Teaching and research laboratories boil, reflux and distil small batches in 250 mL round-bottom flasks, often with flammable solvents, so a flame is out of the question. They need a mains heating mantle: an electric bench heater that the bulb sits in, while a separate stand clamps the neck.

The user lowers the flask in and sets the heat with one hand. The mantle must hold any level from gentle warming to a full boil without surging, and show whether it is live and whether it is heating. Flasks boil dry, boil over and crack, and the mantle must stay safe when they do. It runs for hours a day at 5 to 40 °C and is wiped with water or 70 % ethanol.

The maker builds small laboratory apparatus. It has machining, sheet-metal and press work, welding, coating, assembly and electrical test, and buys castings, plastic and rubber mouldings, textiles, glassware, insulation, print, circuit boards and catalogue parts.

| Item | Target or limit |
|---|---|
| Volume | 8,000 a year |
| Flask | ISO 4797, bulb 85 ± 2 mm, no wedging |
| Load on the seat | 10 N |
| Supply | 230 V, 50 Hz; CEE 7/3 socket 1.2 m away |
| 250 mL water, 20 °C to boiling | 20 min at most |
| Bulb in view below the neck | 15 mm or more |
| Outer surfaces, water boiling, 23 °C room | 60 °C at most |
| Dry flask at full power | no damage; works again once cool |
| 250 mL spilled into the seat | none reaches live parts |
| Bench slope, full flask | stands at 10° |
| Width; height; front to back without cord | 225; 190; 280 mm at most |
| Mass with cord | 2.5 kg at most |
| Safety | IEC 61010-1 and 61010-2-010; exposed metal earthed within 0.1 Ω; "off" breaks both supply conductors |
| Making cost | €45 at most |

The designer's answer:

## What the flask asks for

Heating 250 g of water by 80 K takes 250 × 4.18 × 80 = 84 kJ. In 20 minutes that is 70 W with no losses. I choose 150 W, which takes 9.3 minutes without losses and leaves about half the energy for the glass, the mantle and the room. The current is 150 / 230 = 0.65 A.

The other cases are 10 N on the seat, a dry flask at full power, 250 mL poured in, and a 10° slope.

## Decisions

1. **A soft seat.** The alternative is an aluminium bowl. Bored to R44 with a 5 mm wall, it weighs 0.18 kg and stores 165 J/K. Raising it by 200 K costs 33 kJ, or 220 s at full power, and it keeps boiling the flask after the heat is turned down. It would also touch a smaller bulb only near the bottom. I use knitted glass yarn, good to 550 °C, on soft insulation. The seat is R44, so an 87 mm bulb has 0.5 mm of radius to spare. The cavity is 60 mm deep; beyond about 64 mm, less than 15 mm of an 83 mm bulb would stay in view.

2. **Heat below the half-full line.** Two metres of 4 mm heating cord make ten turns at 5.3 mm pitch behind the knit. At 353 Ω hot they give 230² / 353 = 150 W. The last turn ends 6 mm below the equator of an 85 mm bulb and 15 mm from the steel lip. An earthed nickel braid covers the cord, so a tool through the knit meets earth first.

3. **Steady power.** An energy regulator is simple, but at half setting on a 30 s cycle it delivers 150 W × 15 s = 2.25 kJ at a time, enough to boil off 1 g in a burst. Triac phase control acts 100 times a second. A closed-loop controller with a probe would also work, but the cost aim rules it out. The knob turns 270°; its first 30° work a two-pole switch. A red lamp shows supply. A green one lies across the element, behind the cut-out, so it goes dark on a trip. The plug goes in either way round, and with a single fuse a reversed plug would leave an earth fault to the building's breaker. Each pole therefore has its own 1.25 A fuse, ahead of the switch. If only one blows, the red lamp is dark while parts may still be live, so the manual has the plug pulled before a fuse cap is opened.

4. **The dry flask.** A one-shot thermal fuse would end the mantle's life at the first mistake. A self-resetting capillary cut-out has its bulb tied to the back of the element and opens at 550 °C.

5. **Spills go through.** A sealed seat would need a coating that survives the element. I let liquid pass the knit and catch it in a cup. The cup holds π × 63.2² × 23 = 289 mL, plus about 15 mL in its falling floor. A silicone sleeve with a 6 mm bore drains it below the pan. All other holes are in the flange above the cup, and the heater leads hang in a drip loop before they cross its rim.

6. **Insulation from flat stock.** A moulded fibre bowl needs its own tool. Eight layers of 12 mm aluminium silicate blanket, cut to six outlines, do the job for less. They give about 35 mm below the element and 23 mm beside its top turn, then air to the shell.

7. **Two steel shells.** I estimate up to 90 °C at the lip under a dry flask, where cheap plastics begin to soften. Steel stands that and can be earthed. One pressing of the full height needs a blank of about 385 mm for a 167 mm top, a ratio of 2.3, hence several draws. Split at mid-height, the pan has a ratio of 1.55 and the upper shell about 1.9. The split also lets the hot half and the mains half be built separately.

8. **No weight on the shell screws.** The support plate hangs by three M3 screws from brackets in the upper shell, whose shoulder rests on the pan's rim. Flask load and contents come to 15 N. If one bracket takes it all, the stress at its bend is 15 × 9.1 / (10 × 1² / 6) = 82 MPa, below the roughly 140 MPa at which the softest drawing steel yields. The hem also presses 5 mm into the blanket; its push on the plate isn't in this sum and has to be measured and added.

9. **Three feet.** They stand on an 84 mm radius, so the nearest line between their centres is 42 mm from the axis. At 10° the centre of mass would have to be 42 / tan 10° = 238 mm up to tip it. The housing is 170 mm high.

## Making at 8,000 a year

- **Upper shell, base pan:** 0.8 mm DC01, drawn, trimmed, then pierced so that the holes stay true; powder coated, with earth contacts masked.
- **Support plate:** 0.8 mm galvanised DX51D, drawn and pierced; needs no coat.
- **Brackets:** 1 mm DC01, stamped with a tapped collar, spot welded in before coating.
- **Nest:** knit stretched over a flask-shaped former, trimmed at the hem.
- **Rim ring:** 1 × 6 mm stainless strip bent to one radius.
- **Insulation:** die-cut under dust extraction. The EU classes aluminium silicate wool as a carcinogen when inhaled, so a low-biopersistence alkaline-earth silicate blanket must replace it.
- **Overlay:** die-cut polyester film; round corners, one curvature.
- **Knob:** phenolic, compression moulded round a brass insert; the grip tapers from 18.6 to 16.4 mm for draft.
- **Feet:** moulded NBR, tapered.

**Bought:** heating cord, cut-out, 470 kΩ potentiometer with switch, neon lamps, two fuse holders with 1.25 A fuses, gland, 1.5 m cord with CEE 7/7 plug, grommets, drain sleeve, fasteners. The regulator board is FR4 on 15 mm nylon standoffs.

## Building the two halves

1. Stick the overlay to the pan; bolt on the feet and earth studs.
2. Fit lamps, potentiometer, fuse holders, gland and board; wire in the cord.
3. Fit grommet, drain sleeve, cut-out and earth stud to the support plate. Pass the cut-out's bulb up through the plate and the slots of the insulation, which is dabbed together with water glass.
4. Lace the nest's hem to the ring, wind and tie the element, then tie on the bulb.
5. Into the upturned shell put nest, insulation and plate, with the cut-out's spare capillary laid round the insulation; drive three M3 screws with serrated washers. Wire the cut-out and the plate's earth stud.
6. Lay the top half beside the pan, connect the earth link and heater plug, then set it on the rim and drive three radial screws.
7. Fit knob and fuses; test earth, insulation and power.

## Check against the brief

| Target | Verdict |
|---|---|
| 8,000 a year | Met for the parts by choice of process: press tools, dies and moulds; the hand work, with about 100 ties to each element, has to be timed |
| Bulb 83 to 87 mm | Met: 0.5 mm radius spare at 87; 7 mm from glass to lip |
| 10 N on the seat | Not yet shown for the brackets: 82 MPa without the squeezed blanket's push; sag of the blanket to be tested |
| Supply and reach | Met: CEE 7/7 plug, 1.5 m cord |
| Boil in 20 min | To be tested with the sheathed element and the lower-set cut-out; 9.3 min without losses |
| 15 mm of bulb in view | Met before the blanket sags: an 83 mm bulb rises 23 mm above the top, about 19 mm of it below a 34 mm neck. Sag under load, 4 mm at most, to be tested |
| Surfaces 60 °C | To be tested; estimate 52 °C at the lip |
| Hours a day at 5 to 40 °C; wiping | To be tested: heat at the board in a 40 °C room, and coat, overlay and lamps under 70 % ethanol |
| Dry flask | Missed with the 550 °C cut-out: the knit's 10 K margin is too little for its tolerance and overshoot, and it resets itself. To be tested with the lower-set, hand-reset one |
| 250 mL spill | Missed at the element: liquid can soak through its earthed braid and glass sleeve to the live coil. A metal-sheathed, mineral-insulated element must replace the cord, at some cost in softness, with its sealed ends below the support plate, since the glass-braided leads in the cup soak too. For the parts below, the cup's 300 mL is enough, but drips outside it can still run down the leads; once flange and grommet are mended, that these parts stay dry is to be tested |
| 10° slope | Met for tipping; grip of the feet, which need a friction coefficient of 0.18, to be tested |
| Size | Met: 200 wide, 170 high, 245 mm over knob and gland |
| Mass | Met: 2.0 kg, of which the three large pressings are 1.1 kg |
| Safety standards, 0.1 Ω | Missed while a spill can reach the live coil or catch fire; the rest, with the 0.1 Ω, to be tested |
| "Off" breaks both conductors | Met by the two-pole switch |
| €45 | Not costed: parts and labour have to be priced before release; served by open-loop control, flat insulation and one sheet gauge for the large pressings; the sheathed element, hand reset and second fuse add to it |

**Weak spots, with what must change**
- Under a dry flask the knit's back may reach 540 °C, only 10 K below the yarn's limit, and the lip may reach 90 °C, too hot to touch. The cut-out must trip far enough below 550 °C to cover its tolerance and overshoot, as dry runs must show; that cools the lip too.
- The cut-out resets itself, so an unattended dry flask cycles. It must be a hand-reset type on a longer capillary, moved from the support plate to the pan's wall so that its button is in reach. Its place there, the capillary's way to it and the order of fitting have to be worked out.
- The drain grommet's lip holds back about 3 mL. The upper insulation also overhangs the flat flange, so a soaked ring could drip outside the cup. Inside its ring of holes the flange must fall towards the cup, so that drips run in, and the lead grommet must seal, so that none follow the leads down. Room for the slope has to be worked out: the cut-out is bolted flat under the flange from a radius of 69 mm, and the lead grommet reaches in to 74.5 mm, under insulation that reaches out to 76 mm.
- A spill can reach the element's live coil, and a flammable one can ignite on the hot cord, so the manual has the mantle unplugged at once, then dried for hours and its insulation tested before it is used again. For the sheathed element, the way of its stiff ends through insulation and plate, and their seal, have to be worked out. To prevent the fire, the cut-out must also hold the element, overshoot included, below the ignition temperature of every solvent allowed; the manual bars solvents that ignite lower, such as diethyl ether. Tests must show that water still boils within 20 minutes without a trip, if need be at less than 150 W. A flammable spill also drains to the bench under the floor's vents, and its vapour can ignite at the switch contacts: the drain must lead to a vessel clear of the mantle.
- The upper shell's draw is near the limit for one stroke and must be proved in the tool.

To the buyer: the model that follows doesn't yet have the sheathed element, the lower-set cut-out with hand reset, the sloping flange with its sealed grommet, the drain led clear or the safer blanket. All five hold up its release, since each guards against fire, shock or harmful dust.

design.py (build123d, millimetres) builds the pieces and their assembly, and ends with product, the parts list, where each made piece names the folder of its shop programs. Its other words: bodies: what moves as one, the first standing still; joins: how the copies of a body hold; joints: a tree, each at 0 in the pose drawn; holds_by: the pair that keeps a setting, or hand, or load; cables: drawn only; order: each copy with the way it comes from, and how far; show: about six seconds of the product at work; comes_out: pulls right out; in_place: wound, tied or threaded where it sits; carries: the load of its use; yearly: how many are made in a year; spec: the ratings, loads, sizes and flows of such a product; harnesses: wires and cables with their ends, holds and runs, cut to length. Part 1 of 2:

FILE: design.py
"""Heating mantle for a 250 mL round-bottom flask: 230 V, 150 W, stepless triac control."""
from math import atan, cos, degrees, pi, radians, sin, sqrt, tan

from build123d import *


# Housing. Bearings run round the axis, from the knob toward +x.
SHEET = 0.8
HEIGHT, TOP_R, CONE_R, SKIRT_R = 170, 83.5, 96.5, 100
STEP_Z, SKIRT_TOP_Z, SKIRT_Z = 90, 87.4, 79.5
LIP_R, LIP_Z, MOUTH_R = 52, 161, 50.4
PAN_R, PAN_Z, PAN_CORNER = 98.7, 17.5, 5.5
PAN_RIM_Z = 86.9  # the shell's shoulder rests on the coated rim with the screw holes in line
BORE_R, FLOOR_Z = PAN_R - SHEET, PAN_Z + SHEET
SHELL_LINE = [(0, LIP_Z + SHEET), (LIP_R, LIP_Z + SHEET), (LIP_R, HEIGHT), (TOP_R, HEIGHT), (CONE_R, STEP_Z), (SKIRT_R, SKIRT_TOP_Z), (SKIRT_R, SKIRT_Z)]
SHELL_RADII = [1.6, 2.4, 4, 2.4, 3.2]
PAN_LINE = [(PAN_R, PAN_RIM_Z), (PAN_R, PAN_Z), (0, PAN_Z)]
SCREW_BEARINGS, SCREW_Z = (60, 180, 300), 83.2
M3_CLEAR, M4_CLEAR = 3.4, 4.5
FLOAT_HOLE, PILOT_HOLE = 4, 2.2  # a 3 mm screw floats 0.5 in the one; an ST2.9 screw forms its thread in the other
FOOT_BEARINGS, FOOT_CIRCLE_R = (45, 165, 285), 84
FOOT_TOP_D, FOOT_D, BEAD_D, BEAD_H = 18, 16, 16.5, 2.4
FOOT_WEB, FOOT_RECESS_D, FOOT_DRAFT = 6, 9.6, 1.5
VENT_D, VENT_CIRCLE_R, VENTS = 4, 73, 24  # vents in the floor

# Front panel
FILM, PANEL_ARC, PANEL_Z0, PANEL_Z1, PANEL_CORNER = 0.4, 118, 27, 75.5, 3
PANEL_R = PAN_R + FILM
CONTROL_Z, LAMP_BEARINGS = 51.5, (-29, 29)
BEZEL_D, BEZEL_H, LENS_D = 14, 8, 10.4
LAMP_THREAD, LAMP_BACK, LAMP_NUT_AF = 10, 20, 13
KNOB_R, KNOB_L, KNOB_SKIRT_D, KNOB_RIM, KNOB_SKIRT_H = PAN_R + 2.6, 22.5, 25, 2, 5.5
GRIP_ROOT_D, GRIP_D, FLUTES, FLUTE_R, FLUTE_DEPTH = 18.6, 16.4, 10, 8, 0.3
POINTER_DEPTH = 0.7
KNOB_SEAT, NUT_ROOM_D, NUT_ROOM_H = 6, 14, 3
POINTER, SWEEP, CLICK = -15, 270, 30  # degrees: clockwise from upright; whole travel; travel of the switch
KNOB_OFF, KNOB_FULL = -SWEEP / 2 - POINTER, SWEEP / 2 - POINTER

# Potentiometer with two-pole switch: 6 mm D-shaft, M8 x 0.75 bush
SHAFT_D, SHAFT_FLAT, SHAFT_L, KNOB_PLAY = 6, 4.5, 20, 0.15
BUSH_D, BUSH_L, POT_BOSS_D, POT_D, POT_L, SWITCH_L, POT_LUG_Y, POT_TAG_Y = 8, 6, 13, 24, 12, 23, -10, 14
POT_LUG_D, POT_TAG_X, POT_TAG_Z = 2.6, 7, -4
SWITCH_TAGS = [(x, y, -SWITCH_L) for x in (-5, 5) for y in (-4, 4)]  # in and out of the live pole, then of the neutral pole
POT_R = sqrt(BORE_R**2 - (POT_BOSS_D / 2) ** 2)
KNOB_BORE = POT_R + SHAFT_L - KNOB_R
GRUB_Z, GRUB_D, GRUB_L, INSERT_D = KNOB_BORE - KNOB_SEAT / 2, 4, 6, 5.5
KNOB_FLAT = SHAFT_FLAT + KNOB_PLAY / 2 - SHAFT_D / 2
TAG_L, HOLE_PLAY, BUSH_WASHER_D = 5, 0.4, 13

# Rear wall: cord gland and a fuse holder for each pole
REAR_Z, GLAND_BEARING, FUSE_BEARINGS, REAR_THREAD, REAR_NUT_AF = 50, 185, (210, 235), 12, 18
FUSE_BACK, FUSE_FLANGE, CAP_PITCH, CAP_THREAD_D, CAP_THREAD_L = 26, 3, 2, 8, 8
FUSE_SEAT, FUSE_TAGS_X, FUSE_KEY_D, HOLDER_NUT_AF, CORD_D = -15, (-3, 3), 2, 15, 5.7

# Nest: a spherical seat for the bulb of an ISO 4797 250 mL flask, 85 +- 2 across, flaring to the lip
SEAT_R, DEPTH, FLARE = 44, 60, 22
SEAT_Z = HEIGHT - DEPTH + SEAT_R
SEAT_ARC = radians(90 - FLARE)
MERIDIAN = SEAT_R * SEAT_ARC + (LIP_Z - SEAT_Z + SEAT_R * cos(SEAT_ARC)) / sin(SEAT_ARC)
KNIT, STITCH, ROWS, CREST, FURROW, EYE_R, EYE_DEPTH = 1, 5.3, 14, 1.6, 0.7, 2.1, 1.5
KNIT_BACK = 2
FURROWS = [MERIDIAN - k * STITCH for k in range(ROWS, 0, -1)]
RING_T, RING_H, HEM_R, LACING_D, LACINGS = 1, 6, 56, 0.6, 30
HEM_Z = LIP_Z + RING_H

# Element: 2 m of heating cord, 353 ohm hot, so 150 W at 230 V; it ends where the knit leaves the flask
HEATER_D, TURNS, FIRST_TURN = 4, 10, 8
HEATER_OUT = KNIT_BACK + HEATER_D / 2

# Thermal cut-out: its bulb is tied to the back of the element, where a dry or covered nest is hottest
BULB_D, BULB_TURNS, CAPILLARY_D, CAPILLARY_L, CUTOUT_C = 3, (7.45, 7.95), 1.2, 300, 550
BIGHT_R, BIGHT_BEND, BIGHT_Z, BIGHT_BEARINGS = 70, 8, 100, (105, 122, 154, 186)  # the spare capillary, above the flange
BULB_OUT = HEATER_OUT + (HEATER_D + BULB_D) / 2
CUTOUT_BEARING, CUTOUT_L, CUTOUT_W, CUTOUT_H, CUTOUT_PITCH, CUTOUT_THREAD, BLADES_X, BLADE_L = 135, 36, 22, 22, 28, 8, (-6, 6), 8

# Support plate: a cup that holds 300 mL and falls to its drain; all other holes lie in the flange, above a spill
PLATE_R, PLATE_Z, CUP_R, CUP_Z, SUMP_R, SUMP_Z = 92, 92, 64, 69, 12, 66
PLATE_LINE = [(PLATE_R, PLATE_Z), (CUP_R, PLATE_Z), (CUP_R, CUP_Z), (SUMP_R, SUMP_Z), (0, SUMP_Z)]
PLATE_RADII = [3.2, 5, 20]
FLANGE_R, BOND_BEARING, LEAD_BEARING, CAPILLARY_BEARING = 80, 74, 90, 108
LEAD_GROMMET, CAPILLARY_GROMMET = (4.5, 8), (1, 5)  # bore, hole
DRAIN_BORE, DRAIN_D, DRAIN_END_Z, DRAIN_FLOOR_HOLE = 6, 9, 12, 12

# Three brackets in the upper shell carry the support plate
BRACKET_T, BRACKET_W, BRACKET_H, BEND_R, BRACKET_TIP_R, BRACKET_HOLE_R, COLLAR_H = 1, 10, 16, 1, 80, 86, 1
CONE_ANGLE = atan((CONE_R - TOP_R) / (HEIGHT - STEP_Z))
BRACKET_Z = PLATE_Z + SHEET
BRACKET_R = sqrt((CONE_R - (BRACKET_Z - STEP_Z) * tan(CONE_ANGLE) - SHEET / cos(CONE_ANGLE)) ** 2 - (BRACKET_W / 2) ** 2)

# Insulation: eight layers of soft blanket that stand in the cup, clear of the shell. The hem presses 5 mm into the stack
BLANKET, PAD_R, PACK_R = 12, 58, 76
LAYERS = [Pos(Z=CUP_Z + 0.4 + k * BLANKET) for k in range(8)]
RING_BORES = {"Bottom insulation ring": 60, "Lower insulation ring": 80, "Middle insulation ring": 92, "Upper insulation ring": 106}
LEAD_WAY, LEAD_X = 14, (10, 51)

# Regulator board and earth studs
BOARD_X, BOARD_L, BOARD_W, BOARD_T, BOARD_INSET, STANDOFF_H = 46, 60, 84, 1.6, 4.5, 15
BOARD_Z = FLOOR_Z + STANDOFF_H
BOARD_HOLES = [(i * (BOARD_L / 2 - BOARD_INSET), j * (BOARD_W / 2 - BOARD_INSET)) for i in (-1, 1) for j in (-1, 1)]
STANDOFFS = [(BOARD_X + x, y) for x, y in BOARD_HOLES]
EARTH_STUDS = [(-2, 52), (26, 57)]  # for the cord, and for the link to the top half
LUG_T, LOCK_T, M3_LOCK_T, M4_NUT_H, M4_WASHER_T = 0.8, 0.6, 0.4, 3.2, 0.8
LUG_H = LOCK_T + M4_NUT_H
TIE_XY, TIE_H = (-36, 0), 5

CORD_L, COIL_Y, COIL_R, COIL_TOP_Z, COIL_FALL = 1500, 235, 55, 23, 6
PLUG_D, PLUG_L, PIN_D, PIN_L, PIN_PITCH = 36.5, 55, 4.8, 19, 19
PLUG_AT, PLUG_BEARING = (195, 178, PLUG_D / 2), 55

ON_BASE = (Align.CENTER, Align.CENTER, Align.MIN)
HANGING = (Align.CENTER, Align.CENTER, Align.MAX)


def radial(bearing, r, z):
    """A place on a wall: its z points outward, its y up."""
    return Rot(Z=bearing) * Pos(0, -r, z) * Rot(X=90)


def inside(bearing, across, z):
    """Where a nut of that width seats in the pan's hollow wall, facing inward."""
    return radial(bearing, sqrt(BORE_R**2 - (across / 2) ** 2), z) * Rot(X=180)


def meridian(s, out=0):
    """(r, z) at the length s up the nest from its bottom, and so far behind the seat."""
    a = min(s / SEAT_R, SEAT_ARC)
    run = s - a * SEAT_R
    return (SEAT_R + out) * sin(a) + run * cos(a), SEAT_Z - (SEAT_R + out) * cos(a) + run * sin(a)


def spiral(turn, out):
    """The point so many turns along the element, and so far behind the seat."""
    r, z = meridian(FIRST_TURN + turn * STITCH, out)
    return [r * cos(2 * pi * turn), r * sin(2 * pi * turn), z]


def coiled(d, out, first, last):
    """A round strand that follows the element between two of its turns."""
    with BuildPart() as strand:
        with BuildLine() as path:
            Spline([tuple(spiral(first + k / 16, out)) for k in range(round(16 * (last - first)) + 1)])
        with BuildSketch(Plane(path.line @ 0, z_dir=path.line % 0)):
            Circle(d / 2)
        sweep(is_frenet=True)
    return strand.part


def turned(*points):
    """A solid of revolution from its (r, z) corners."""
    with BuildPart() as part:
        with BuildSketch(Plane.XZ):
            Polygon(*points, align=None)
        revolve(axis=Axis.Z)
    return part.part


def drawn(line, radii):
    """A round pressing from the line of its outer face."""
    with BuildPart() as part:
        with BuildSketch(Plane.XZ):
            with BuildLine():
                FilletPolyline(line, radius=radii)
                offset(amount=SHEET, side=Side.RIGHT)
            make_face()
        revolve(axis=Axis.Z)
    return part.part


FEET = [Rot(Z=b) * Pos(0, -FOOT_CIRCLE_R) for b in FOOT_BEARINGS]
BRACKETS = [Rot(Z=b) for b in SCREW_BEARINGS]
PLATE_SCREWS = [p * Pos(0, -BRACKET_HOLE_R, PLATE_Z) for p in BRACKETS]
BOND, LEAD_EYE, CAPILLARY_EYE, CUTOUT = (Rot(Z=b) * Pos(0, -FLANGE_R, PLATE_Z) for b in (BOND_BEARING, LEAD_BEARING, CAPILLARY_BEARING, CUTOUT_BEARING))
CUTOUT_SCREWS = [CUTOUT * Pos(X=i * CUTOUT_PITCH / 2) for i in (-1, 1)]
PLATE_HOLES = [(Pos(Z=SUMP_Z), DRAIN_D), (LEAD_EYE, LEAD_GROMMET[1]), (CAPILLARY_EYE, CAPILLARY_GROMMET[1]),
               *((p, M4_CLEAR) for p in [BOND, *CUTOUT_SCREWS]), *((p, FLOAT_HOLE) for p in PLATE_SCREWS)]
SKIRT_HOLES = [(b, SCREW_Z, FLOAT_HOLE) for b in SCREW_BEARINGS]
LAMP_HOLES = [(b, CONTROL_Z, LAMP_THREAD + HOLE_PLAY) for b in LAMP_BEARINGS]
PANEL_HOLES = [*((b, CONTROL_Z, LAMP_THREAD + 1.5) for b in LAMP_BEARINGS), (0, CONTROL_Z, BUSH_WASHER_D + 1)]
WALL_HOLES = [*((b, SCREW_Z, PILOT_HOLE) for b in SCREW_BEARINGS), *LAMP_HOLES, (0, CONTROL_Z, BUSH_D + HOLE_PLAY), (0, CONTROL_Z + POT_LUG_Y, POT_LUG_D + HOLE_PLAY),
              *((b, REAR_Z, REAR_THREAD + HOLE_PLAY) for b in (GLAND_BEARING, *FUSE_BEARINGS)),
              *((b, REAR_Z + REAR_THREAD / 2, FUSE_KEY_D + HOLE_PLAY) for b in FUSE_BEARINGS)]
FLOOR_HOLES = [
    *((tuple(p.position)[:2], M4_CLEAR) for p in FEET), *((xy, M4_CLEAR) for xy in EARTH_STUDS), *((xy, M3_CLEAR) for xy in STANDOFFS),
    *((tuple(p.position)[:2], VENT_D) for p in PolarLocations(VENT_CIRCLE_R, VENTS, 180 / VENTS)), ((0, 0), DRAIN_FLOOR_HOLE),
]


def wall_punches(holes):
    return [radial(b, PAN_R, z) * Cylinder(d / 2, 8, mode=Mode.PRIVATE) for b, z, d in holes]


def make_upper_shell():
    with BuildPart() as shell:
        add(drawn(SHELL_LINE, SHELL_RADII))
        with Locations((0, 0, LIP_Z)):
            Hole(MOUTH_R)
        add(wall_punches(SKIRT_HOLES), mode=Mode.SUBTRACT)
    return shell.part


def make_base_pan():
    with BuildPart() as pan:
        add(drawn(PAN_LINE, PAN_CORNER))
        add(wall_punches(WALL_HOLES), mode=Mode.SUBTRACT)
        with BuildSketch(Plane.XY.offset(PAN_Z)):
            for xy, d in FLOOR_HOLES:
                with Locations(xy):
                    Circle(d / 2)
        extrude(amount=SHEET, mode=Mode.SUBTRACT)
    return pan.part


def make_overlay():
    with BuildPart() as overlay:
        with BuildSketch(Plane.XZ.rotated((0, 0, -90 - PANEL_ARC / 2))):
            with Locations((PAN_R, PANEL_Z0)):
                Rectangle(FILM, PANEL_Z1 - PANEL_Z0, align=Align.MIN)
        revolve(axis=Axis.Z, revolution_arc=PANEL_ARC)
        fillet(overlay.edges().sort_by(SortBy.LENGTH)[:4], PANEL_CORNER)
        add(wall_punches(PANEL_HOLES), mode=Mode.SUBTRACT)
    return overlay.part


def knit_line(crest, furrow, out=0, top=HEM_Z):
    """One face of the knit in section: the rows, then the hem under the lip and up behind the ring."""
    steps = ((0, furrow), ((STITCH - CREST) / 2, crest), ((STITCH + CREST) / 2, crest))
    rows = [meridian(s + along, deep) for s in FURROWS for along, deep in steps]
    return [meridian(0, furrow), *rows, (meridian(MERIDIAN)[0] + out, LIP_Z - out), (HEM_R + out, LIP_Z - out), (HEM_R + out, top)]


def stitch_eyes():
    """The hollow at each stitch; the rounds lose stitches toward the bottom."""
    with BuildPart() as eye:
        with BuildSketch(Plane.XY.offset(-0.2)):
            RegularPolygon(EYE_R, 4)
        extrude(amount=EYE_DEPTH + 0.2, taper=30)
    places = []
    for s in FURROWS[2:]:
        r, z = meridian(s)
        count, lean = round(2 * pi * r / STITCH), 180 - degrees(min(s / SEAT_R, SEAT_ARC))
        places += [Rot(Z=360 * (i + 0.5) / count) * Pos(r, 0, z) * Rot(Y=lean) for i in range(count)]
    return [place * eye.part for place in places]


def make_nest():
    # Knitted glass yarn; the rows and stitches are formed in one skin
    with BuildPart() as nest:
        add(turned(*knit_line(0, FURROW), *reversed(knit_line(KNIT_BACK - FURROW, KNIT_BACK, KNIT))))
        add(stitch_eyes(), mode=Mode.SUBTRACT)
    return nest.part


def make_rim_ring():
    # The hem is laced to it with glass thread; it stands behind the lip and can't pass the mouth
    with BuildPart() as ring:
        with BuildSketch():
            Circle(HEM_R)
            Circle(HEM_R - RING_T, mode=Mode.SUBTRACT)
        extrude(amount=RING_H)
    return ring.part


def blanket(r, slots, holes=()):
    """One layer of aluminium silicate blanket: its slots (from x, to x) and holes (x, d) make room for the nest and its leads."""
    with BuildPart() as layer:
        with BuildSketch():
            Circle(r)
            for x0, x1 in slots:
                SlotCenterPoint(((x0 + x1) / 2, 0), (x1, 0), LEAD_WAY, mode=Mode.SUBTRACT)
            for x, d in holes:
                with Locations((x, 0)):
                    Circle(d / 2, mode=Mode.SUBTRACT)
        extrude(amount=BLANKET)
    return layer.part


def make_insulation_pad():
    # In its slot the leads hang in a drip loop, before they rise over the cup's rim
    return blanket(PAD_R, [(LEAD_X[0], PAD_R)])


def make_insulation_bed():
    return blanket(PAD_R, [(LEAD_X[1], PAD_R)], [(LEAD_X[0], LEAD_WAY)])


def make_insulation_ring(name):
    # A ring that is narrower than the element's last turn is slotted for its leads
    bore = RING_BORES[name]
    return blanket(PACK_R, [(0, LEAD_X[1])] if bore / 2 < LEAD_X[1] else [], [(0, bore)])


def make_support_plate():
    # Carries the insulation, and shuts the wet side off from the mains parts below
    with BuildPart() as plate:
        add(drawn(PLATE_LINE, PLATE_RADII))
        for place, d in PLATE_HOLES:
            with Locations(place):
                Hole(d / 2)
    return plate.part


def make_bracket():
    # Spot welded to the cone; its bare foot also earths the upper shell
    top = (BRACKET_H * sin(CONE_ANGLE) - BRACKET_R, BRACKET_Z + BRACKET_H * cos(CONE_ANGLE))
    with BuildPart() as bracket:
        with BuildSketch(Plane.YZ):
            with BuildLine():
                FilletPolyline((-BRACKET_TIP_R, BRACKET_Z), (-BRACKET_R, BRACKET_Z), top, radius=BEND_R + BRACKET_T)
                offset(amount=BRACKET_T, side=Side.RIGHT)
            make_face()
        extrude(amount=BRACKET_W / 2, both=True)
        with Locations((0, -BRACKET_HOLE_R, BRACKET_Z)):  # collar, tapped M3
            Cylinder((3 + BRACKET_T) / 2, BRACKET_T + COLLAR_H, align=ON_BASE)
            Hole(3 / 2)
    return bracket.part


def d_section(d, flat):
    """A D-shaft's section, with the flat opposite the pointer."""
    with BuildSketch() as section:
        Circle(d / 2)
        split(bisect_by=Plane.XZ.offset(flat - d / 2), keep=Keep.BOTTOM)
    return section.sketch


def make_knob(side_hole=True):
    with BuildPart() as knob:
        add(turned((0, KNOB_SKIRT_H), (GRIP_ROOT_D / 2, KNOB_SKIRT_H), (GRIP_D / 2, KNOB_L), (0, KNOB_L)))
        lean = degrees((GRIP_ROOT_D - GRIP_D) / 2 / (KNOB_L - KNOB_SKIRT_H))
        with PolarLocations(GRIP_D / 2 + FLUTE_R - FLUTE_DEPTH, FLUTES, 90 + 180 / FLUTES):
            with Locations(Pos(Z=KNOB_L) * Rot(Y=-lean)):
                Cylinder(FLUTE_R, 2 * KNOB_L, mode=Mode.SUBTRACT)
        with Locations(Pos(0, GRIP_ROOT_D / 2 - POINTER_DEPTH, KNOB_SKIRT_H - 1) * Rot(1, 0, 45)):  # the pointer line runs out on the taper
            Box(2, 2, KNOB_L, align=Align.MIN, mode=Mode.SUBTRACT)
        add(turned((0, 0), (KNOB_SKIRT_D / 2, 0), (KNOB_SKIRT_D / 2 - 0.1, KNOB_RIM), (GRIP_ROOT_D / 2 + 0.1, KNOB_SKIRT_H), (0, KNOB_SKIRT_H)))
        Cone(NUT_ROOM_D / 2 + 0.5, NUT_ROOM_D / 2, NUT_ROOM_H, align=ON_BASE, mode=Mode.SUBTRACT)
        Cone(SHAFT_D / 2 + 0.5, SHAFT_D / 2 + 0.2, KNOB_BORE - KNOB_SEAT, align=ON_BASE, mode=Mode.SUBTRACT)
        with BuildSketch():
            add(d_section(SHAFT_D + KNOB_PLAY, SHAFT_FLAT + KNOB_PLAY))
        extrude(amount=KNOB_BORE, mode=Mode.SUBTRACT)
        if side_hole:  # holds the brass insert for the set screw
            with BuildSketch(Plane.XZ.offset(KNOB_FLAT)):
                with Locations((0, GRUB_Z)):
                    Circle(INSERT_D / 2)
            extrude(amount=GRIP_ROOT_D, mode=Mode.SUBTRACT)
    return knob.part


def make_foot():
    with BuildPart() as foot:
        with BuildSketch(Plane.XZ):
            with BuildLine():
                ThreePointArc((FOOT_D / 2, 0), (BEAD_D / 2, BEAD_H / 2), (FOOT_D / 2, BEAD_H))
                Polyline((FOOT_D / 2, BEAD_H), (FOOT_TOP_D / 2, PAN_Z), (0, PAN_Z), (0, 0), (FOOT_D / 2, 0))
            make_face()
        revolve(axis=Axis.Z)
        with BuildSketch(Plane.XY.offset(PAN_Z - FOOT_WEB)):  # recess for the screw
            Circle(FOOT_RECESS_D / 2)
        extrude(amount=FOOT_WEB - PAN_Z, taper=-FOOT_DRAFT, mode=Mode.SUBTRACT)
        Hole(M4_CLEAR / 2)
    return foot.part


def make_board():
    with BuildPart() as board:
        with BuildSketch():
            Rectangle(BOARD_L, BOARD_W)
            with Locations(BOARD_HOLES):
                Circle(3.2 / 2, mode=Mode.SUBTRACT)
        extrude(amount=BOARD_T)
    return board.part


# Bought parts

def make_screw(d, length):
    """Pan head with a cross recess."""
    head, high = {2.9: (5.5, 2.4), 3: (5.6, 2.4), 4: (8, 3.1)}[d]
    with BuildPart() as screw:
        Cylinder(head / 2, high, align=ON_BASE)
        fillet(screw.edges().sort_by(Axis.Z)[-1], high / 2)
        Cylinder(d / 2, length, align=HANGING)
        with Locations(Pos(Z=high), Pos(Z=high) * Rot(Z=90)):
            Box(d, d / 4, high, mode=Mode.SUBTRACT)
    return screw.part


def make_nut(d, across, high):
    with BuildPart() as nut:
        with BuildSketch():
            RegularPolygon(across / 2, 6, major_radius=False, rotation=30)
            Circle(d / 2, mode=Mode.SUBTRACT)
        extrude(amount=high)
    return nut.part


def make_washer(bore, d, high):
    return turned((bore / 2, 0), (d / 2, 0), (d / 2, high), (bore / 2, high))


def tags(places):
    """Solder tags that point back from these places; each joint gets a shrink sleeve."""
    return [Pos(p) * Box(2.8, 0.5, TAG_L, align=HANGING, mode=Mode.PRIVATE) for p in places]


def make_lamp():
    return turned((0, -LAMP_BACK), (4, -LAMP_BACK), (4, -10), (LAMP_THREAD / 2, -10), (LAMP_THREAD / 2, 0), (BEZEL_D / 2, 0), (BEZEL_D / 2, BEZEL_H),
                  (BEZEL_D / 2 - 0.6, BEZEL_H), (LENS_D / 2, BEZEL_H - 1.5), (LENS_D / 2, 2), (0, 2))


def make_lens():
    with BuildPart() as lens:
        add(turned((0, 2), (LENS_D / 2, 2), (LENS_D / 2, BEZEL_H - 0.6), (4.2, BEZEL_H + 0.2), (3.2, BEZEL_H + 0.2), (2.6, BEZEL_H + 0.6), (0, BEZEL_H + 0.8)))
    return lens.part


def make_potentiometer():
    with BuildPart() as pot:
        add(turned((0, -SWITCH_L), (10, -SWITCH_L), (10, -POT_L), (POT_D / 2, -POT_L), (POT_D / 2, -1.5), (POT_BOSS_D / 2, -1.5), (POT_BOSS_D / 2, 0),
                   (BUSH_D / 2, 0), (BUSH_D / 2, BUSH_L), (SHAFT_D / 2 + 0.03, BUSH_L), (SHAFT_D / 2 + 0.03, -POT_L), (0, -POT_L)))
        with Locations((0, POT_LUG_Y, -1.5)):
            Cylinder(POT_LUG_D / 2, 2.4, align=ON_BASE)  # lug against turning
        with Locations((0, POT_TAG_Y - 2, POT_TAG_Z)):
            Box(18, 7, 1.5, align=ON_BASE)
        add(tags([(k * POT_TAG_X, POT_TAG_Y, POT_TAG_Z) for k in (-1, 0, 1)] + SWITCH_TAGS))
    return pot.part


def make_shaft():
    with BuildPart() as shaft:
        with Locations((0, 0, -POT_L)):
            Cylinder(SHAFT_D / 2, POT_L + BUSH_L, align=ON_BASE)
        with BuildSketch(Plane.XY.offset(BUSH_L)):
            add(d_section(SHAFT_D, SHAFT_FLAT))
        extrude(amount=SHAFT_L - BUSH_L)
    return shaft.part


def make_fuse_holder():
    """Panel holder for an IEC 60127 5 x 20 cartridge."""
    with BuildPart() as holder:
        add(turned((0, -FUSE_BACK), (5, -FUSE_BACK), (5, -10), (REAR_THREAD / 2, -10), (REAR_THREAD / 2, 0), (7.5, 0), (7.5, FUSE_FLANGE), (CAP_THREAD_D / 2, FUSE_FLANGE),
                   (CAP_THREAD_D / 2, FUSE_FLANGE - CAP_THREAD_L - 1), (2.7, FUSE_FLANGE - CAP_THREAD_L - 1), (2.7, FUSE_SEAT), (0, FUSE_SEAT)))
        with Locations((0, REAR_THREAD / 2, 0)):
            Cylinder(FUSE_KEY_D / 2, SHEET, align=HANGING)  # key against turning
        add(tags([(x, 0, -FUSE_BACK) for x in FUSE_TAGS_X]))
    return holder.part


def make_fuse_cap():
    with BuildPart() as cap:
        with Locations((0, 0, FUSE_FLANGE)):
            Cylinder(6.5, 8, align=ON_BASE)
            with PolarLocations(7, 12):
                Cylinder(1, 8, align=ON_BASE, mode=Mode.SUBTRACT)
            Cylinder(CAP_THREAD_D / 2, CAP_THREAD_L, align=HANGING)
        with Locations((0, 0, FUSE_SEAT)):
            add(make_fuse(), mode=Mode.SUBTRACT)
    return cap.part


def make_fuse():
    return turned((0, 0), (2.5, 0), (2.5, 20), (0, 20))


def make_gland():
    with BuildPart() as gland:
        add(turned((CORD_D / 2, -8), (REAR_THREAD / 2, -8), (REAR_THREAD / 2, 5.5), (8.3, 5.5), (8.3, 16), (6, 22), (CORD_D / 2, 22)))
        add(make_nut(REAR_THREAD, 15, 3.5))
    return gland.part


def make_element():
    """Heating cord: a nichrome coil on a glass core takes up its own growth; a glass sleeve and an earthed braid cover it."""
    return coiled(HEATER_D, HEATER_OUT, 0, TURNS)


def make_lacing():
    """Glass thread, whipped through the hem and round the rim ring."""
    inner, outer, low, high = HEM_R - RING_T - LACING_D / 2, HEM_R + KNIT + LACING_D / 2, LIP_Z - KNIT - LACING_D / 2, HEM_Z + LACING_D / 2
    corners = [(outer, high), (inner, high), (inner, low), (outer, low)] * LACINGS
    with BuildPart() as lacing:
        with BuildLine() as path:
            Polyline([tuple((Rot(Z=360 * k / len(corners)) * Pos(r, 0, z)).position) for k, (r, z) in enumerate(corners)])
        with BuildSketch(Plane(path.line @ 0, z_dir=path.line % 0)):
            Circle(LACING_D / 2)
        sweep(transition=Transition.RIGHT)
    return lacing.part


def make_cutout():
    """The switch at the end of the capillary, with two M4 holes and two 6.3 blades."""
    with BuildPart() as cutout:
        Box(CUTOUT_L, CUTOUT_W, CUTOUT_H, align=HANGING)
        with GridLocations(CUTOUT_PITCH, 0, 2, 1):
            Hole(4 / 2, CUTOUT_THREAD)
        with Locations([(x, 0, -CUTOUT_H) for x in BLADES_X]):
            Box(6.3, 0.8, BLADE_L, align=HANGING)
    return cutout.part


def grommet_line(bore, hole):
    """A grommet in section, from its bore over the sheet and round to the flange under it."""
    r, flange = hole / 2, hole / 2 + 1.5
    return [(bore / 2, SHEET + 1.5), (flange, SHEET + 1.5), (flange, SHEET), (r, SHEET), (r, 0), (flange, 0), (flange, -1.5)]


def make_grommet(bore, hole):
    return turned(*grommet_line(bore, hole), (bore / 2, -1.5))


def make_drain():
    """Sleeve grommet that leads a spill out under the pan."""
    end = DRAIN_END_Z - SUMP_Z
    return turned(*grommet_line(DRAIN_BORE, DRAIN_D), (DRAIN_D / 2, -4), (DRAIN_D / 2 - 0.5, end), (DRAIN_BORE / 2, end))


def make_lock_nut():
    with BuildPart() as nut:
        add(make_nut(4, 7, M4_NUT_H))
        add(make_washer(4, 6, 5))
    return nut.part


def make_tie_mount():
    with BuildPart() as mount:
        Box(13, 13, 1.5, align=ON_BASE)
        Box(4, 9, TIE_H, align=ON_BASE)
        with Locations((0, 0, 1.5)):
            Box(4, 4, 2, align=ON_BASE, mode=Mode.SUBTRACT)
    return mount.part


def make_plug():
    """CEE 7/7, from the end of its sleeve to its face."""
    with BuildPart() as plug:
        add(turned((0, 0), (4.5, 0), (6, 16), (11, 20), (14, PLUG_L - 20), (PLUG_D / 2, PLUG_L - 18), (PLUG_D / 2, PLUG_L), (0, PLUG_L)))
        add(make_earth_clip(), mode=Mode.SUBTRACT)
    return plug.part


def make_earth_clip():
    """The plug's earth contact, across its face and down both sides."""
    with BuildPart() as clip:
        with Locations((0, 0, PLUG_L)):
            Box(4, PLUG_D, 15, align=HANGING)
        with Locations((0, 0, PLUG_L - 1)):
            Box(4, PLUG_D - 2, 15, align=HANGING, mode=Mode.SUBTRACT)
    return clip.part

KNOB = radial(0, KNOB_R, CONTROL_Z) * Rot(Z=-POINTER)
POT = radial(0, POT_R, CONTROL_Z)
LAMPS = [radial(b, PANEL_R, CONTROL_Z) for b in LAMP_BEARINGS]
FUSES = [radial(b, PAN_R, REAR_Z) for b in FUSE_BEARINGS]
GLAND = radial(GLAND_BEARING, PAN_R, REAR_Z)
PLUG = Pos(PLUG_AT) * Rot(Z=PLUG_BEARING) * Rot(X=90)
BELOW = Rot(X=180)
INSERT = Pos(0, -KNOB_FLAT, GRUB_Z) * Rot(X=90)
STUDS = [*(Pos(*xy, FLOOR_Z) for xy in EARTH_STUDS), BOND * BELOW]

if __name__ == "__main__":
    m3_screw, m3_long, m4_nut, lamp, lens = make_screw(3, 6), make_screw(3, 8), make_nut(4, 7, M4_NUT_H), make_lamp(), make_lens()
    bracket, shell_screw, m3_lock, cutout_screw = make_bracket(), make_screw(2.9, 6.5), make_washer(3.2, 6, M3_LOCK_T), make_screw(4, 6)
    foot, foot_screw, foot_nut, washer, lock = make_foot(), make_screw(4, 16), make_lock_nut(), make_washer(4.3, 9, M4_WASHER_T), make_washer(4.3, 8, LOCK_T)
    earth_stud, standoff, lamp_nut = make_screw(4, 12), make_nut(3, 5.5, STANDOFF_H), make_nut(LAMP_THREAD, LAMP_NUT_AF, 3)
    assembly = Compound(children=[
        Location() * make_base_pan(),  # Base pan-1
        Location() * make_upper_shell(),  # Upper shell-1
        Location() * make_overlay(),  # Overlay-1
        Location() * make_nest(),  # Nest-1
        Pos(Z=LIP_Z) * make_rim_ring(),  # Rim ring-1
        Location() * make_lacing(),  # Hem lacing-1
        Location() * make_element(),  # Element-1
        *[p * make_insulation_pad() for p in LAYERS[:2]],  # Insulation pad
        LAYERS[2] * make_insulation_bed(),  # Insulation bed-1
        LAYERS[3] * make_insulation_ring("Bottom insulation ring"),  # Bottom insulation ring-1
        LAYERS[4] * make_insulation_ring("Lower insulation ring"),  # Lower insulation ring-1
        LAYERS[5] * make_insulation_ring("Middle insulation ring"),  # Middle insulation ring-1
        *[p * make_insulation_ring("Upper insulation ring") for p in LAYERS[6:]],  # Upper insulation ring
        Location() * make_support_plate(),  # Support plate-1
        *[p * bracket for p in BRACKETS],  # Bracket
        *[p * BELOW * m3_lock for p in PLATE_SCREWS],  # Plate washer
        *[p * BELOW * Pos(Z=M3_LOCK_T) * m3_screw for p in PLATE_SCREWS],  # Plate screw
        Pos(Z=SUMP_Z) * make_drain(),  # Drain sleeve-1
        *[radial(b, SKIRT_R, SCREW_Z) * shell_screw for b in SCREW_BEARINGS],  # Shell screw
        *[p * foot for p in FEET],  # Foot
        *[p * Pos(Z=PAN_Z - FOOT_WEB) * BELOW * washer for p in FEET],  # Foot washer
        *[p * Pos(Z=PAN_Z - FOOT_WEB - M4_WASHER_T) * BELOW * foot_screw for p in FEET],  # Foot screw
        *[p * Pos(Z=FLOOR_Z) * foot_nut for p in FEET],  # Foot nut
        KNOB * make_knob(),  # Knob-1
        KNOB * INSERT * make_washer(GRUB_D, INSERT_D, GRUB_L),  # Knob insert-1
        KNOB * Pos(0, SHAFT_D / 2 - SHAFT_FLAT, GRUB_Z) * Rot(X=90) * Pos(Z=GRUB_L) * Cylinder(GRUB_D / 2, GRUB_L, align=HANGING),  # Set screw-1
        POT * make_potentiometer(),  # Potentiometer-1
        POT * Rot(Z=-POINTER) * make_shaft(),  # Potentiometer shaft-1
        radial(0, PAN_R, CONTROL_Z) * make_washer(BUSH_D + 0.2, BUSH_WASHER_D, 0.5),  # Bush washer-1
        radial(0, PAN_R + 0.5, CONTROL_Z) * make_nut(BUSH_D, 11, 2),  # Bush nut-1
        LAMPS[0] * lamp,  # Power lamp-1
        LAMPS[0] * lens,  # Power lamp lens-1
        LAMPS[1] * lamp,  # Heat lamp-1
        LAMPS[1] * lens,  # Heat lamp lens-1
        *[inside(b, LAMP_NUT_AF, CONTROL_Z) * lamp_nut for b in LAMP_BEARINGS],  # Lamp nut
        Pos(BOARD_X, 0, BOARD_Z) * make_board(),  # Regulator board-1
        *[Pos(*xy, FLOOR_Z) * standoff for xy in STANDOFFS],  # Standoff
        *[Pos(*xy, PAN_Z) * BELOW * m3_long for xy in STANDOFFS],  # Standoff screw
        *[Pos(*xy, BOARD_Z + BOARD_T) * m3_long for xy in STANDOFFS],  # Board screw
        *[p * make_fuse_holder() for p in FUSES],  # Fuse holder
        *[p * make_fuse_cap() for p in FUSES],  # Fuse cap
        *[p * Pos(Z=FUSE_SEAT) * make_fuse() for p in FUSES],  # Fuse
        *[inside(b, HOLDER_NUT_AF, REAR_Z) * make_nut(REAR_THREAD, HOLDER_NUT_AF, 3) for b in FUSE_BEARINGS],  # Holder nut
        GLAND * make_gland(),  # Cord gland-1
        inside(GLAND_BEARING, REAR_NUT_AF, REAR_Z) * make_nut(REAR_THREAD, REAR_NUT_AF, 6),  # Gland nut-1
        *[p * BELOW * Pos(Z=SHEET) * earth_stud for p in STUDS],  # Earth stud
        *[p * Pos(Z=z) * lock for z in (0, LUG_H + LUG_T) for p in STUDS],  # Lock washer
        *[p * Pos(Z=z + LOCK_T) * m4_nut for z in (0, LUG_H + LUG_T) for p in STUDS],  # Earth nut
        CUTOUT * make_cutout(),  # Thermal cut-out-1
        Location() * coiled(BULB_D, BULB_OUT, *BULB_TURNS),  # Cut-out bulb-1
        *[p * Pos(Z=SHEET) * cutout_screw for p in CUTOUT_SCREWS],  # Cut-out screw
        LEAD_EYE * make_grommet(*LEAD_GROMMET),  # Grommet-1
        CAPILLARY_EYE * make_grommet(*CAPILLARY_GROMMET),  # Capillary grommet-1
        Pos(*TIE_XY, FLOOR_Z) * make_tie_mount(),  # Tie mount-1
        PLUG * make_plug(),  # Mains plug-1
        PLUG * make_earth_clip(),  # Plug earth clip-1
        *[PLUG * Pos(k * PIN_PITCH / 2, 0, PLUG_L) * Cylinder(PIN_D / 2, PIN_L, align=ON_BASE) for k in (-1, 1)],  # Plug pin
    ])


def at(place, x=0, y=0, z=0):
    return list((place * Pos(x, y, z)).position)


def way(bearing, sense=1):
    return [sense * sin(radians(bearing)), -sense * cos(radians(bearing)), 0]


def made(name, material, finish, **more):
    return {name: {"folder": name.lower().replace(" ", "_"), "material": material, "finish": finish, **more}}


def bought(name, material, finish, grams, *threads):
    return {"bought": name, "material": material, "finish": finish, "grams": grams, "threads": list(threads)}


def thread(male, d, pitch, z0, z1):
    return {"male": male, "d": d, "pitch": pitch, "from": [0, 0, z0], "to": [0, 0, z1]}


def put(copies, direction, travel=30):
    return {"put": copies, "from": direction, "travel": travel}


def each(name, count):
    return [f"{name}-{k + 1}" for k in range(count)]


UP, DOWN, FRONT, BACK = [0, 0, 1], [0, 0, -1], [0, -1, 0], [0, 1, 0]
POINTING = [sin(radians(POINTER)), 0, cos(radians(POINTER))]
GREY = "#cfcac5 paint"
POT_NAME = "carbon potentiometer 470k linear with two-pole mains switch 250 V 2 A, 24 mm, 270 degrees"
HOLDER_NAME = "panel fuse holder 5 x 20, 250 V 6.3 A, keyed, with screw cap"
CUTOUT_NAME = f"capillary thermal cut-out, opens at {CUTOUT_C} C, self-resetting, 250 V 16 A, stainless bulb 3 x 145, capillary {CAPILLARY_L} long"
PLUG_NAME = "moulded mains plug CEE 7/7, 250 V 16 A"
RED_NAME, GREEN_NAME = (f"neon indicator lamp 230 V 0.3 W with resistor and leads, {colour}, M10" for colour in ("red", "green"))
STACK = [*each("Insulation pad", 2), "Insulation bed-1", *(f"{name}-1" for name in RING_BORES), "Upper insulation ring-2"]
LAMP_THREADS = thread(True, LAMP_THREAD, 1, 0, -10)
CAP_TURN = 360 * CAP_THREAD_L / CAP_PITCH
FUSE_CAPS = ("fuse cap", "second fuse cap")
PINCH = {"grip": "Knob-1", "at": at(KNOB, GRIP_D / 2, 0, KNOB_L - 6), "hold": "Base pan-1", "source": "usual for a switched potentiometer",
         "by": [["Potentiometer-1", "Potentiometer shaft-1"], "grease", "switch cam of the bought potentiometer"]}


def terminal(ref):
    return {"board": "Regulator board-1", "ref": ref}


def soldered(copy, out, *pins):
    return {"on": copy, "by": "solder", "at": [sum(p) / len(pins) for p in zip(*pins)], "out": out, "pins": {str(k + 1): p for k, p in enumerate(pins)}}


def lamp_leads(name, k, ref, length, *nets):
    lamp = {"on": f"{name}-1", "by": "lead", "at": at(LAMPS[k], z=-LAMP_BACK), "out": way(LAMP_BEARINGS[k], -1), "row": way(LAMP_BEARINGS[k] + 90), "pitch": 3}
    return {"name": f"{name} leads", "after": "Tie mount-1", "ends": {"lamp": lamp, "board": terminal(ref)}, "runs": [["lamp", length, "board"]],
            "wires": [[net, f"board.{n}", f"lamp.{n}", f"0.5 mm2 silicone {colour}", 0.01] for n, net, colour in zip((1, 2), nets, ("black", "brown"))]}


def earth_lug(k, out, row):
    return {"on": f"Earth nut-{k + 1}", "by": "ring M4", "at": at(STUDS[k], z=LUG_H), "out": out, "row": row}


AMPS = 0.65
COIL = [[COIL_R * cos(k * pi / 3), COIL_Y + COIL_R * sin(k * pi / 3), COIL_TOP_Z - COIL_FALL * (k - 1) / 6] for k in range(1, 22)]
FUSE_TAGS = [[at(p, x, 0, -FUSE_BACK - TAG_L) for x in FUSE_TAGS_X] for p in FUSES]  # in and out of each holder
BLADES = [at(CUTOUT, x, 0, -CUTOUT_H - BLADE_L) for x in BLADES_X]
HOT_LEAD, LOOP_Z = "0.5 mm2 glass-braided nickel", PLATE_Z - 10
HARNESSES = [
    {"name": "Mains", "after": "Mains plug-1",
     "ends": {"plug": {"on": "Mains plug-1", "by": "mould", "at": PLUG_AT, "out": way(PLUG_BEARING, -1)},
              "strip": {"by": "strip", "at": at(GLAND, z=-12), "along": way(GLAND_BEARING, -1)},
              "fuse in": soldered("Fuse holder-1", way(FUSE_BEARINGS[0], -1), FUSE_TAGS[0][0]),
              "fuse out": soldered("Fuse holder-1", way(FUSE_BEARINGS[0], -1), FUSE_TAGS[0][1]),
              "neutral": soldered("Fuse holder-2", way(FUSE_BEARINGS[1], -1), *FUSE_TAGS[1]),
              "switch": soldered("Potentiometer-1", BACK, *(at(POT, x, y, z - TAG_L) for x, y, z in SWITCH_TAGS)),
              "board": terminal("J1"),
              "earth": earth_lug(0, [-1, 0, 0], UP)},
     "holds": {"gland": {"by": "Cord gland-1", "at": at(GLAND, z=7), "along": way(GLAND_BEARING)},
               "tie": {"tie": "Tie mount-1", "at": [*TIE_XY, FLOOR_Z + TIE_H + 2.8], "along": BACK}},
     "runs": [["plug", CORD_L, [158, 205, 18], [110, 232, 21], *COIL, [-28, 170, 32], "gland", 19, "strip"],
              ["strip", 55, [-17, 72, 40], "fuse in"], ["strip", 95, [-18, 68, 36], [-38, 38, 38], "neutral"], ["strip", 115, "earth"],
              ["board", 70, "tie", 95, "switch"], ["fuse out", 70, "tie"], ["neutral", 60, "tie"]],
     "cables": [{"kind": "3x0.75 H03V2V2-F mains cord black", "d": CORD_D, "from": "plug", "to": "strip",
                 "cores": [["L mains", "L", "1", "brown", AMPS], ["N mains", "N", "2", "blue", AMPS], ["PE", "PE", "3", "green-yellow", 0]]}],
     "wires": [["L mains", "strip.1", "fuse in.1", "0.75 mm2 brown", AMPS], ["N mains", "strip.2", "neutral.1", "0.75 mm2 blue", AMPS],
               ["PE", "strip.3", "earth.1", "0.75 mm2 green-yellow"],
               ["L fused", "fuse out.1", "switch.1", "0.75 mm2 silicone brown", AMPS], ["N fused", "neutral.2", "switch.3", "0.75 mm2 silicone blue", AMPS],
               ["L", "switch.2", "board.1", "0.75 mm2 silicone brown", AMPS], ["N", "switch.4", "board.2", "0.75 mm2 silicone blue", AMPS]]},
    lamp_leads("Power lamp", 0, "J4", 90, "N", "L"),
    lamp_leads("Heat lamp", 1, "J5", 40, "LOAD", "HEATER"),
    {"name": "Potentiometer leads", "after": "Tie mount-1",
     "ends": {"pot": soldered("Potentiometer-1", BACK, *(at(POT, x, POT_TAG_Y, POT_TAG_Z - TAG_L) for x in (0, -POT_TAG_X))), "board": terminal("J3")},
     "runs": [["pot", 75, "board"]],
     "wires": [["TIME", "board.1", "pot.1", "0.5 mm2 silicone grey", 0.01], ["POT", "board.2", "pot.2", "0.5 mm2 silicone black", 0.01]]},
    # The plug's lead and the earth link are long enough for the top half to lie beside the pan; the earth is the longer
    {"name": "Heater", "after": "Element-1",
     "ends": {"bottom": {"on": "Element-1", "by": "lead", "at": spiral(0, HEATER_OUT + HEATER_D / 2), "out": DOWN},
              "rim": {"on": "Element-1", "by": "lead", "at": spiral(TURNS, HEATER_OUT + HEATER_D / 2), "out": [0.3, 0, -1], "row": BACK, "pitch": 2.2},
              "cut-out": {"on": "Thermal cut-out-1", "by": "spade 6.3", "at": at(CUTOUT, z=-CUTOUT_H - BLADE_L), "out": DOWN, "pins": {"1": BLADES[0], "2": BLADES[1]},
                          "after": "Plate screw-1", "fitted_in_place": True},
              "plate": {**earth_lug(2, way(BOND_BEARING - 110), DOWN), "after": "Plate screw-1", "fitted_in_place": True},
              "pan": {**earth_lug(1, [1, 0, 0], UP), "after": "Earth nut-6", "fitted_in_place": True},
              "board": {**terminal("J2"), "after": "Earth nut-6", "fitted_in_place": True}},
     "holds": {"loop": {"at": [LEAD_X[1] + 2, 0, LOOP_Z + 4], "along": [1, 0, 0]},
               "grommet": {"by": "Grommet-1", "at": at(LEAD_EYE, z=SHEET / 2), "along": UP, "after": "@plate"},
               "fork": {"at": at(LEAD_EYE, z=-16), "along": DOWN}},
     "runs": [["bottom", 60, "loop"], ["rim", 65, "loop"], ["loop", 48, [CUP_R - 5, 0, PLATE_Z + 4], [CUP_R + 8, 0, PLATE_Z + 9], "grommet", 17, "fork"], ["fork", 90, "cut-out"], ["fork", 65, "plate"],
              ["fork", 170, [60, -20, 58], [28, -5, 58], [28, 28, 58], "board"], ["plate", 230, [78, -42, 55], [88, -10, 30], [84, 30, 26], [62, 62, 28], "pan"]],
     "wires": [["L", "board.1", "cut-out.1", "0.75 mm2 silicone brown", AMPS], ["HEATER", "cut-out.2", "bottom.1", f"{HOT_LEAD} white", AMPS],
               ["LOAD", "rim.1", "board.3", f"{HOT_LEAD} white", AMPS], ["HEATER", "cut-out.2", "board.5", "0.5 mm2 silicone grey", 0.01],
               ["PE", "rim.2", "plate.1", "0.75 mm2 glass-braided nickel green-yellow"], ["PE", "plate.1", "pan.1", "0.75 mm2 silicone green-yellow"]]},
]
# The capillary is long enough for plate and insulation to stand beside the nest; the spare lies in a bight round the bed, with the plate between it and the mains parts
BIGHT = [*((at(radial(b, BIGHT_R - BIGHT_BEND, BIGHT_Z)), way(b + 90)) for b in BIGHT_BEARINGS),
         (at(radial(BIGHT_BEARINGS[-1], BIGHT_R, BIGHT_Z), BIGHT_BEND), way(BIGHT_BEARINGS[-1])),
         *((at(radial(b, BIGHT_R + BIGHT_BEND, BIGHT_Z)), way(b - 90)) for b in reversed(BIGHT_BEARINGS[1:]))]
CAPILLARY = [(spiral(BULB_TURNS[1], BULB_OUT), way(180 + 360 * BULB_TURNS[1])), ([LEAD_X[1] - 2, -4, 118], DOWN), ([LEAD_X[1] + 5, 3, BIGHT_Z + 1], [1, 0.7, -0.3]),
             *BIGHT, (at(CAPILLARY_EYE), DOWN), (at(CUTOUT, -CUTOUT_L / 2, 0, -CUTOUT_H / 2), way(CUTOUT_BEARING + 90))]

product = {
    "name": "Heating mantle for a 250 mL round-bottom flask",
    "yearly": 8000,
    "pieces": {
        **made("Base pan", "steel DC01", GREY),
        **made("Upper shell", "steel DC01", GREY),
        **made("Overlay", "polyester film", "#0a55c8 plastic"),
        **made("Nest", "fabric", "#f1e4d4 fabric"),  # knitted glass yarn, good to 550 C
        **made("Rim ring", "stainless steel 304", "stainless steel"),
        # needled aluminium silicate blanket, 128 kg/m3, good to 1000 C
        **{name: piece for layer in ("Insulation pad", "Insulation bed", *RING_BORES) for name, piece in made(layer, "felt", "white").items()},
        **made("Support plate", "galvanised steel DX51D", "zinc steel"),
        **made("Bracket", "steel DC01", GREY),
        **made("Foot", "rubber NBR", "black rubber"),
        **made("Knob", "bakelite", "black plastic"),
        **made("Regulator board", "FR4", "green"),
        "Element": bought("heating cord 230 V 150 W, 4 x 2000, coiled nichrome in a glass sleeve, with earthed nickel braid and cold leads", "nichrome", "nickel", 45),
        "Hem lacing": bought("glass sewing thread 0.6", "fabric", "white fabric", 0.2),
        "Shell screw": {"bought": "TAPPING 2.9x6.5", "finish": "nickel"},
        "Plate screw": {"bought": "ISO7045 M3x6"},
        "Plate washer": bought("serrated lock washer DIN 6798 A 3.2", "spring steel", "zinc steel", 0.06),
        "Standoff screw": {"bought": "ISO7045 M3x8"},
        "Board screw": {"bought": "ISO7045 M3x8"},
        "Cut-out screw": {"bought": "ISO7045 M4x6"},
        "Set screw": {"bought": "ISO4026 M4x6", "finish": "blackened steel"},
        "Foot screw": {"bought": "ISO7045 M4x16"},
        "Foot washer": {"bought": "ISO7089 M4"},
        "Foot nut": {"bought": "ISO10511 M4"},
        "Knob insert": bought("knurled brass mould-in insert DIN 16903 M4, 5.5 x 6", "brass C360", "brass", 0.6, thread(False, GRUB_D, 0.7, 0, GRUB_L)),
        "Earth stud": {"bought": "ISO7045 M4x12"},
        "Earth nut": {"bought": "ISO4032 M4"},
        "Lock washer": bought("serrated lock washer DIN 6798 A 4.3", "spring steel", "zinc steel", 0.2),
        "Cord gland": {"bought": "GLAND M12", "finish": "black plastic"},
        "Gland nut": {"bought": "ISO4035 M12x1.5"},
        "Potentiometer": bought(POT_NAME, "steel DC01", "zinc steel", 22, thread(True, BUSH_D, 0.75, 0, BUSH_L)),
        "Potentiometer shaft": bought(POT_NAME, "PA6-GF30", "black plastic", 2),
        "Bush washer": bought("panel washer 8.2 x 13 x 0.5", "steel DC01", "zinc steel", 0.3),
        "Bush nut": bought("panel nut M8x0.75, 11 across flats", "brass C360", "nickel", 1, thread(False, BUSH_D, 0.75, 0, 2)),
        "Power lamp": bought(RED_NAME, "PC", "chrome", 4, LAMP_THREADS),
        "Power lamp lens": bought(RED_NAME, "PC", "#f01808 plastic", 0.5),
        "Heat lamp": bought(GREEN_NAME, "PC", "chrome", 4, LAMP_THREADS),
        "Heat lamp lens": bought(GREEN_NAME, "PC", "#10c030 plastic", 0.5),
        "Lamp nut": bought("panel nut M10x1, 13 across flats", "brass C360", "nickel", 1.7, thread(False, LAMP_THREAD, 1, 0, 3)),
        "Standoff": bought("nylon hex standoff M3 x 15, female both ends", "PA6", "white plastic", 0.3, thread(False, 3, 0.5, 0, STANDOFF_H)),
        "Fuse holder": bought(HOLDER_NAME, "PBT-GF30 V0", "black plastic", 5, thread(True, REAR_THREAD, 1, 0, -10), thread(False, CAP_THREAD_D, CAP_PITCH, FUSE_FLANGE, FUSE_FLANGE - CAP_THREAD_L - 1)),
        "Fuse cap": bought(HOLDER_NAME, "PBT-GF30 V0", "black plastic", 2, thread(True, CAP_THREAD_D, CAP_PITCH, FUSE_FLANGE, FUSE_FLANGE - CAP_THREAD_L)),
        "Fuse": bought("cartridge fuse 5 x 20, F 1.25 A 250 V", "glass", "clear", 1),
        "Holder nut": bought("panel nut M12x1, 15 across flats", "brass C360", "nickel", 2, thread(False, REAR_THREAD, 1, 0, 3)),
        "Thermal cut-out": bought(CUTOUT_NAME, "ceramic steatite", "white", 40,
                                  *({**thread(False, 4, 0.7, 0, 0), "from": [x, 0, 0], "to": [x, 0, -CUTOUT_THREAD]} for x in (-CUTOUT_PITCH / 2, CUTOUT_PITCH / 2))),
        "Cut-out bulb": bought(CUTOUT_NAME, "stainless steel 304", "stainless steel", 6),
        "Grommet": bought("silicone grommet, bore 4.5, for an 8 hole", "silicone", "grey rubber", 0.4),
        "Capillary grommet": bought("split silicone grommet, bore 1, for a 5 hole", "silicone", "grey rubber", 0.3),
        "Drain sleeve": bought("silicone sleeve grommet, bore 6, 56 long, for a 9 hole", "silicone", "grey rubber", 2.5),
        "Tie mount": bought("self-adhesive cable tie mount 13 x 13", "PA6", "white plastic", 0.5),
        "Mains plug": bought(PLUG_NAME, "PVC", "black plastic", 40),
        "Plug earth clip": bought(PLUG_NAME, "brass C260", "nickel", 2),
        "Plug pin": bought(PLUG_NAME, "brass C360", "nickel", 3),
    },
    "bodies": {"housing": [], "knob": ["Knob-1", "Knob insert-1", "Set screw-1", "Potentiometer shaft-1"],                **{name: [f"Fuse cap-{k}", f"Fuse-{k}"] for k, name in enumerate(FUSE_CAPS, 1)}},
    "joins": [
        ["Overlay-1", "Base pan-1", "glue"], ["Tie mount-1", "Base pan-1", "glue"],
        ["Hem lacing-1", "Rim ring-1", "tie"], ["Hem lacing-1", "Nest-1", "sew"],
        ["Element-1", "Nest-1", "tie"],  # wound round the nest, and tied to it with glass thread every 20 mm
        *([a, b, "glue"] for a, b in zip(STACK, STACK[1:])),  # dabs of water glass, good to 1000 C, keep the slots in line
        ["Knob-1", "Knob insert-1", "overmould"],
        *([bracket, "Upper shell-1", "weld"] for bracket in each("Bracket", 3)),  # spot welded before coating
        *([f"Fuse-{k}", f"Fuse cap-{k}", "press"] for k in (1, 2)),  # a spring clip in the cap holds the fuse
    ],
    "joints": [
        {"name": "heat", "type": "hinge", "on": "housing", "moves": "knob", "at": at(POT), "axis": BACK, "range": [KNOB_OFF, KNOB_FULL],
         "holds_by": ["Potentiometer-1", "Potentiometer shaft-1"]},
        *({"name": name, "type": "screw", "on": "housing", "moves": name, "at": at(p), "axis": way(b), "pitch": CAP_PITCH,
           "range": [0, CAP_TURN], "comes_out": True} for name, p, b in zip(FUSE_CAPS, FUSES, FUSE_BEARINGS)),
    ],
    "order": [
        {"put": ["Base pan-1"]},
        put(["Overlay-1"], FRONT, 60),
        put(each("Foot", 3), DOWN), put(each("Foot washer", 3), DOWN), put(each("Foot screw", 3), DOWN), put(each("Foot nut", 3), UP, 80),
        put(each("Earth stud", 2), DOWN), put(each("Lock washer", 2), UP, 80), put(each("Earth nut", 2), UP, 80),
        put(["Power lamp-1", "Power lamp lens-1"], way(LAMP_BEARINGS[0])), put(["Lamp nut-1"], way(LAMP_BEARINGS[0], -1)),
        put(["Heat lamp-1", "Heat lamp lens-1"], way(LAMP_BEARINGS[1])), put(["Lamp nut-2"], way(LAMP_BEARINGS[1], -1)),
        put(["Potentiometer-1", "Potentiometer shaft-1"], BACK), put(["Bush washer-1"], FRONT), put(["Bush nut-1"], FRONT),
        *[step for k, b in enumerate(FUSE_BEARINGS, 1) for step in (put([f"Fuse holder-{k}"], way(b), 40), put([f"Holder nut-{k}"], way(b, -1), 40))],
        put(["Cord gland-1"], way(GLAND_BEARING)), put(["Gland nut-1"], way(GLAND_BEARING, -1)),
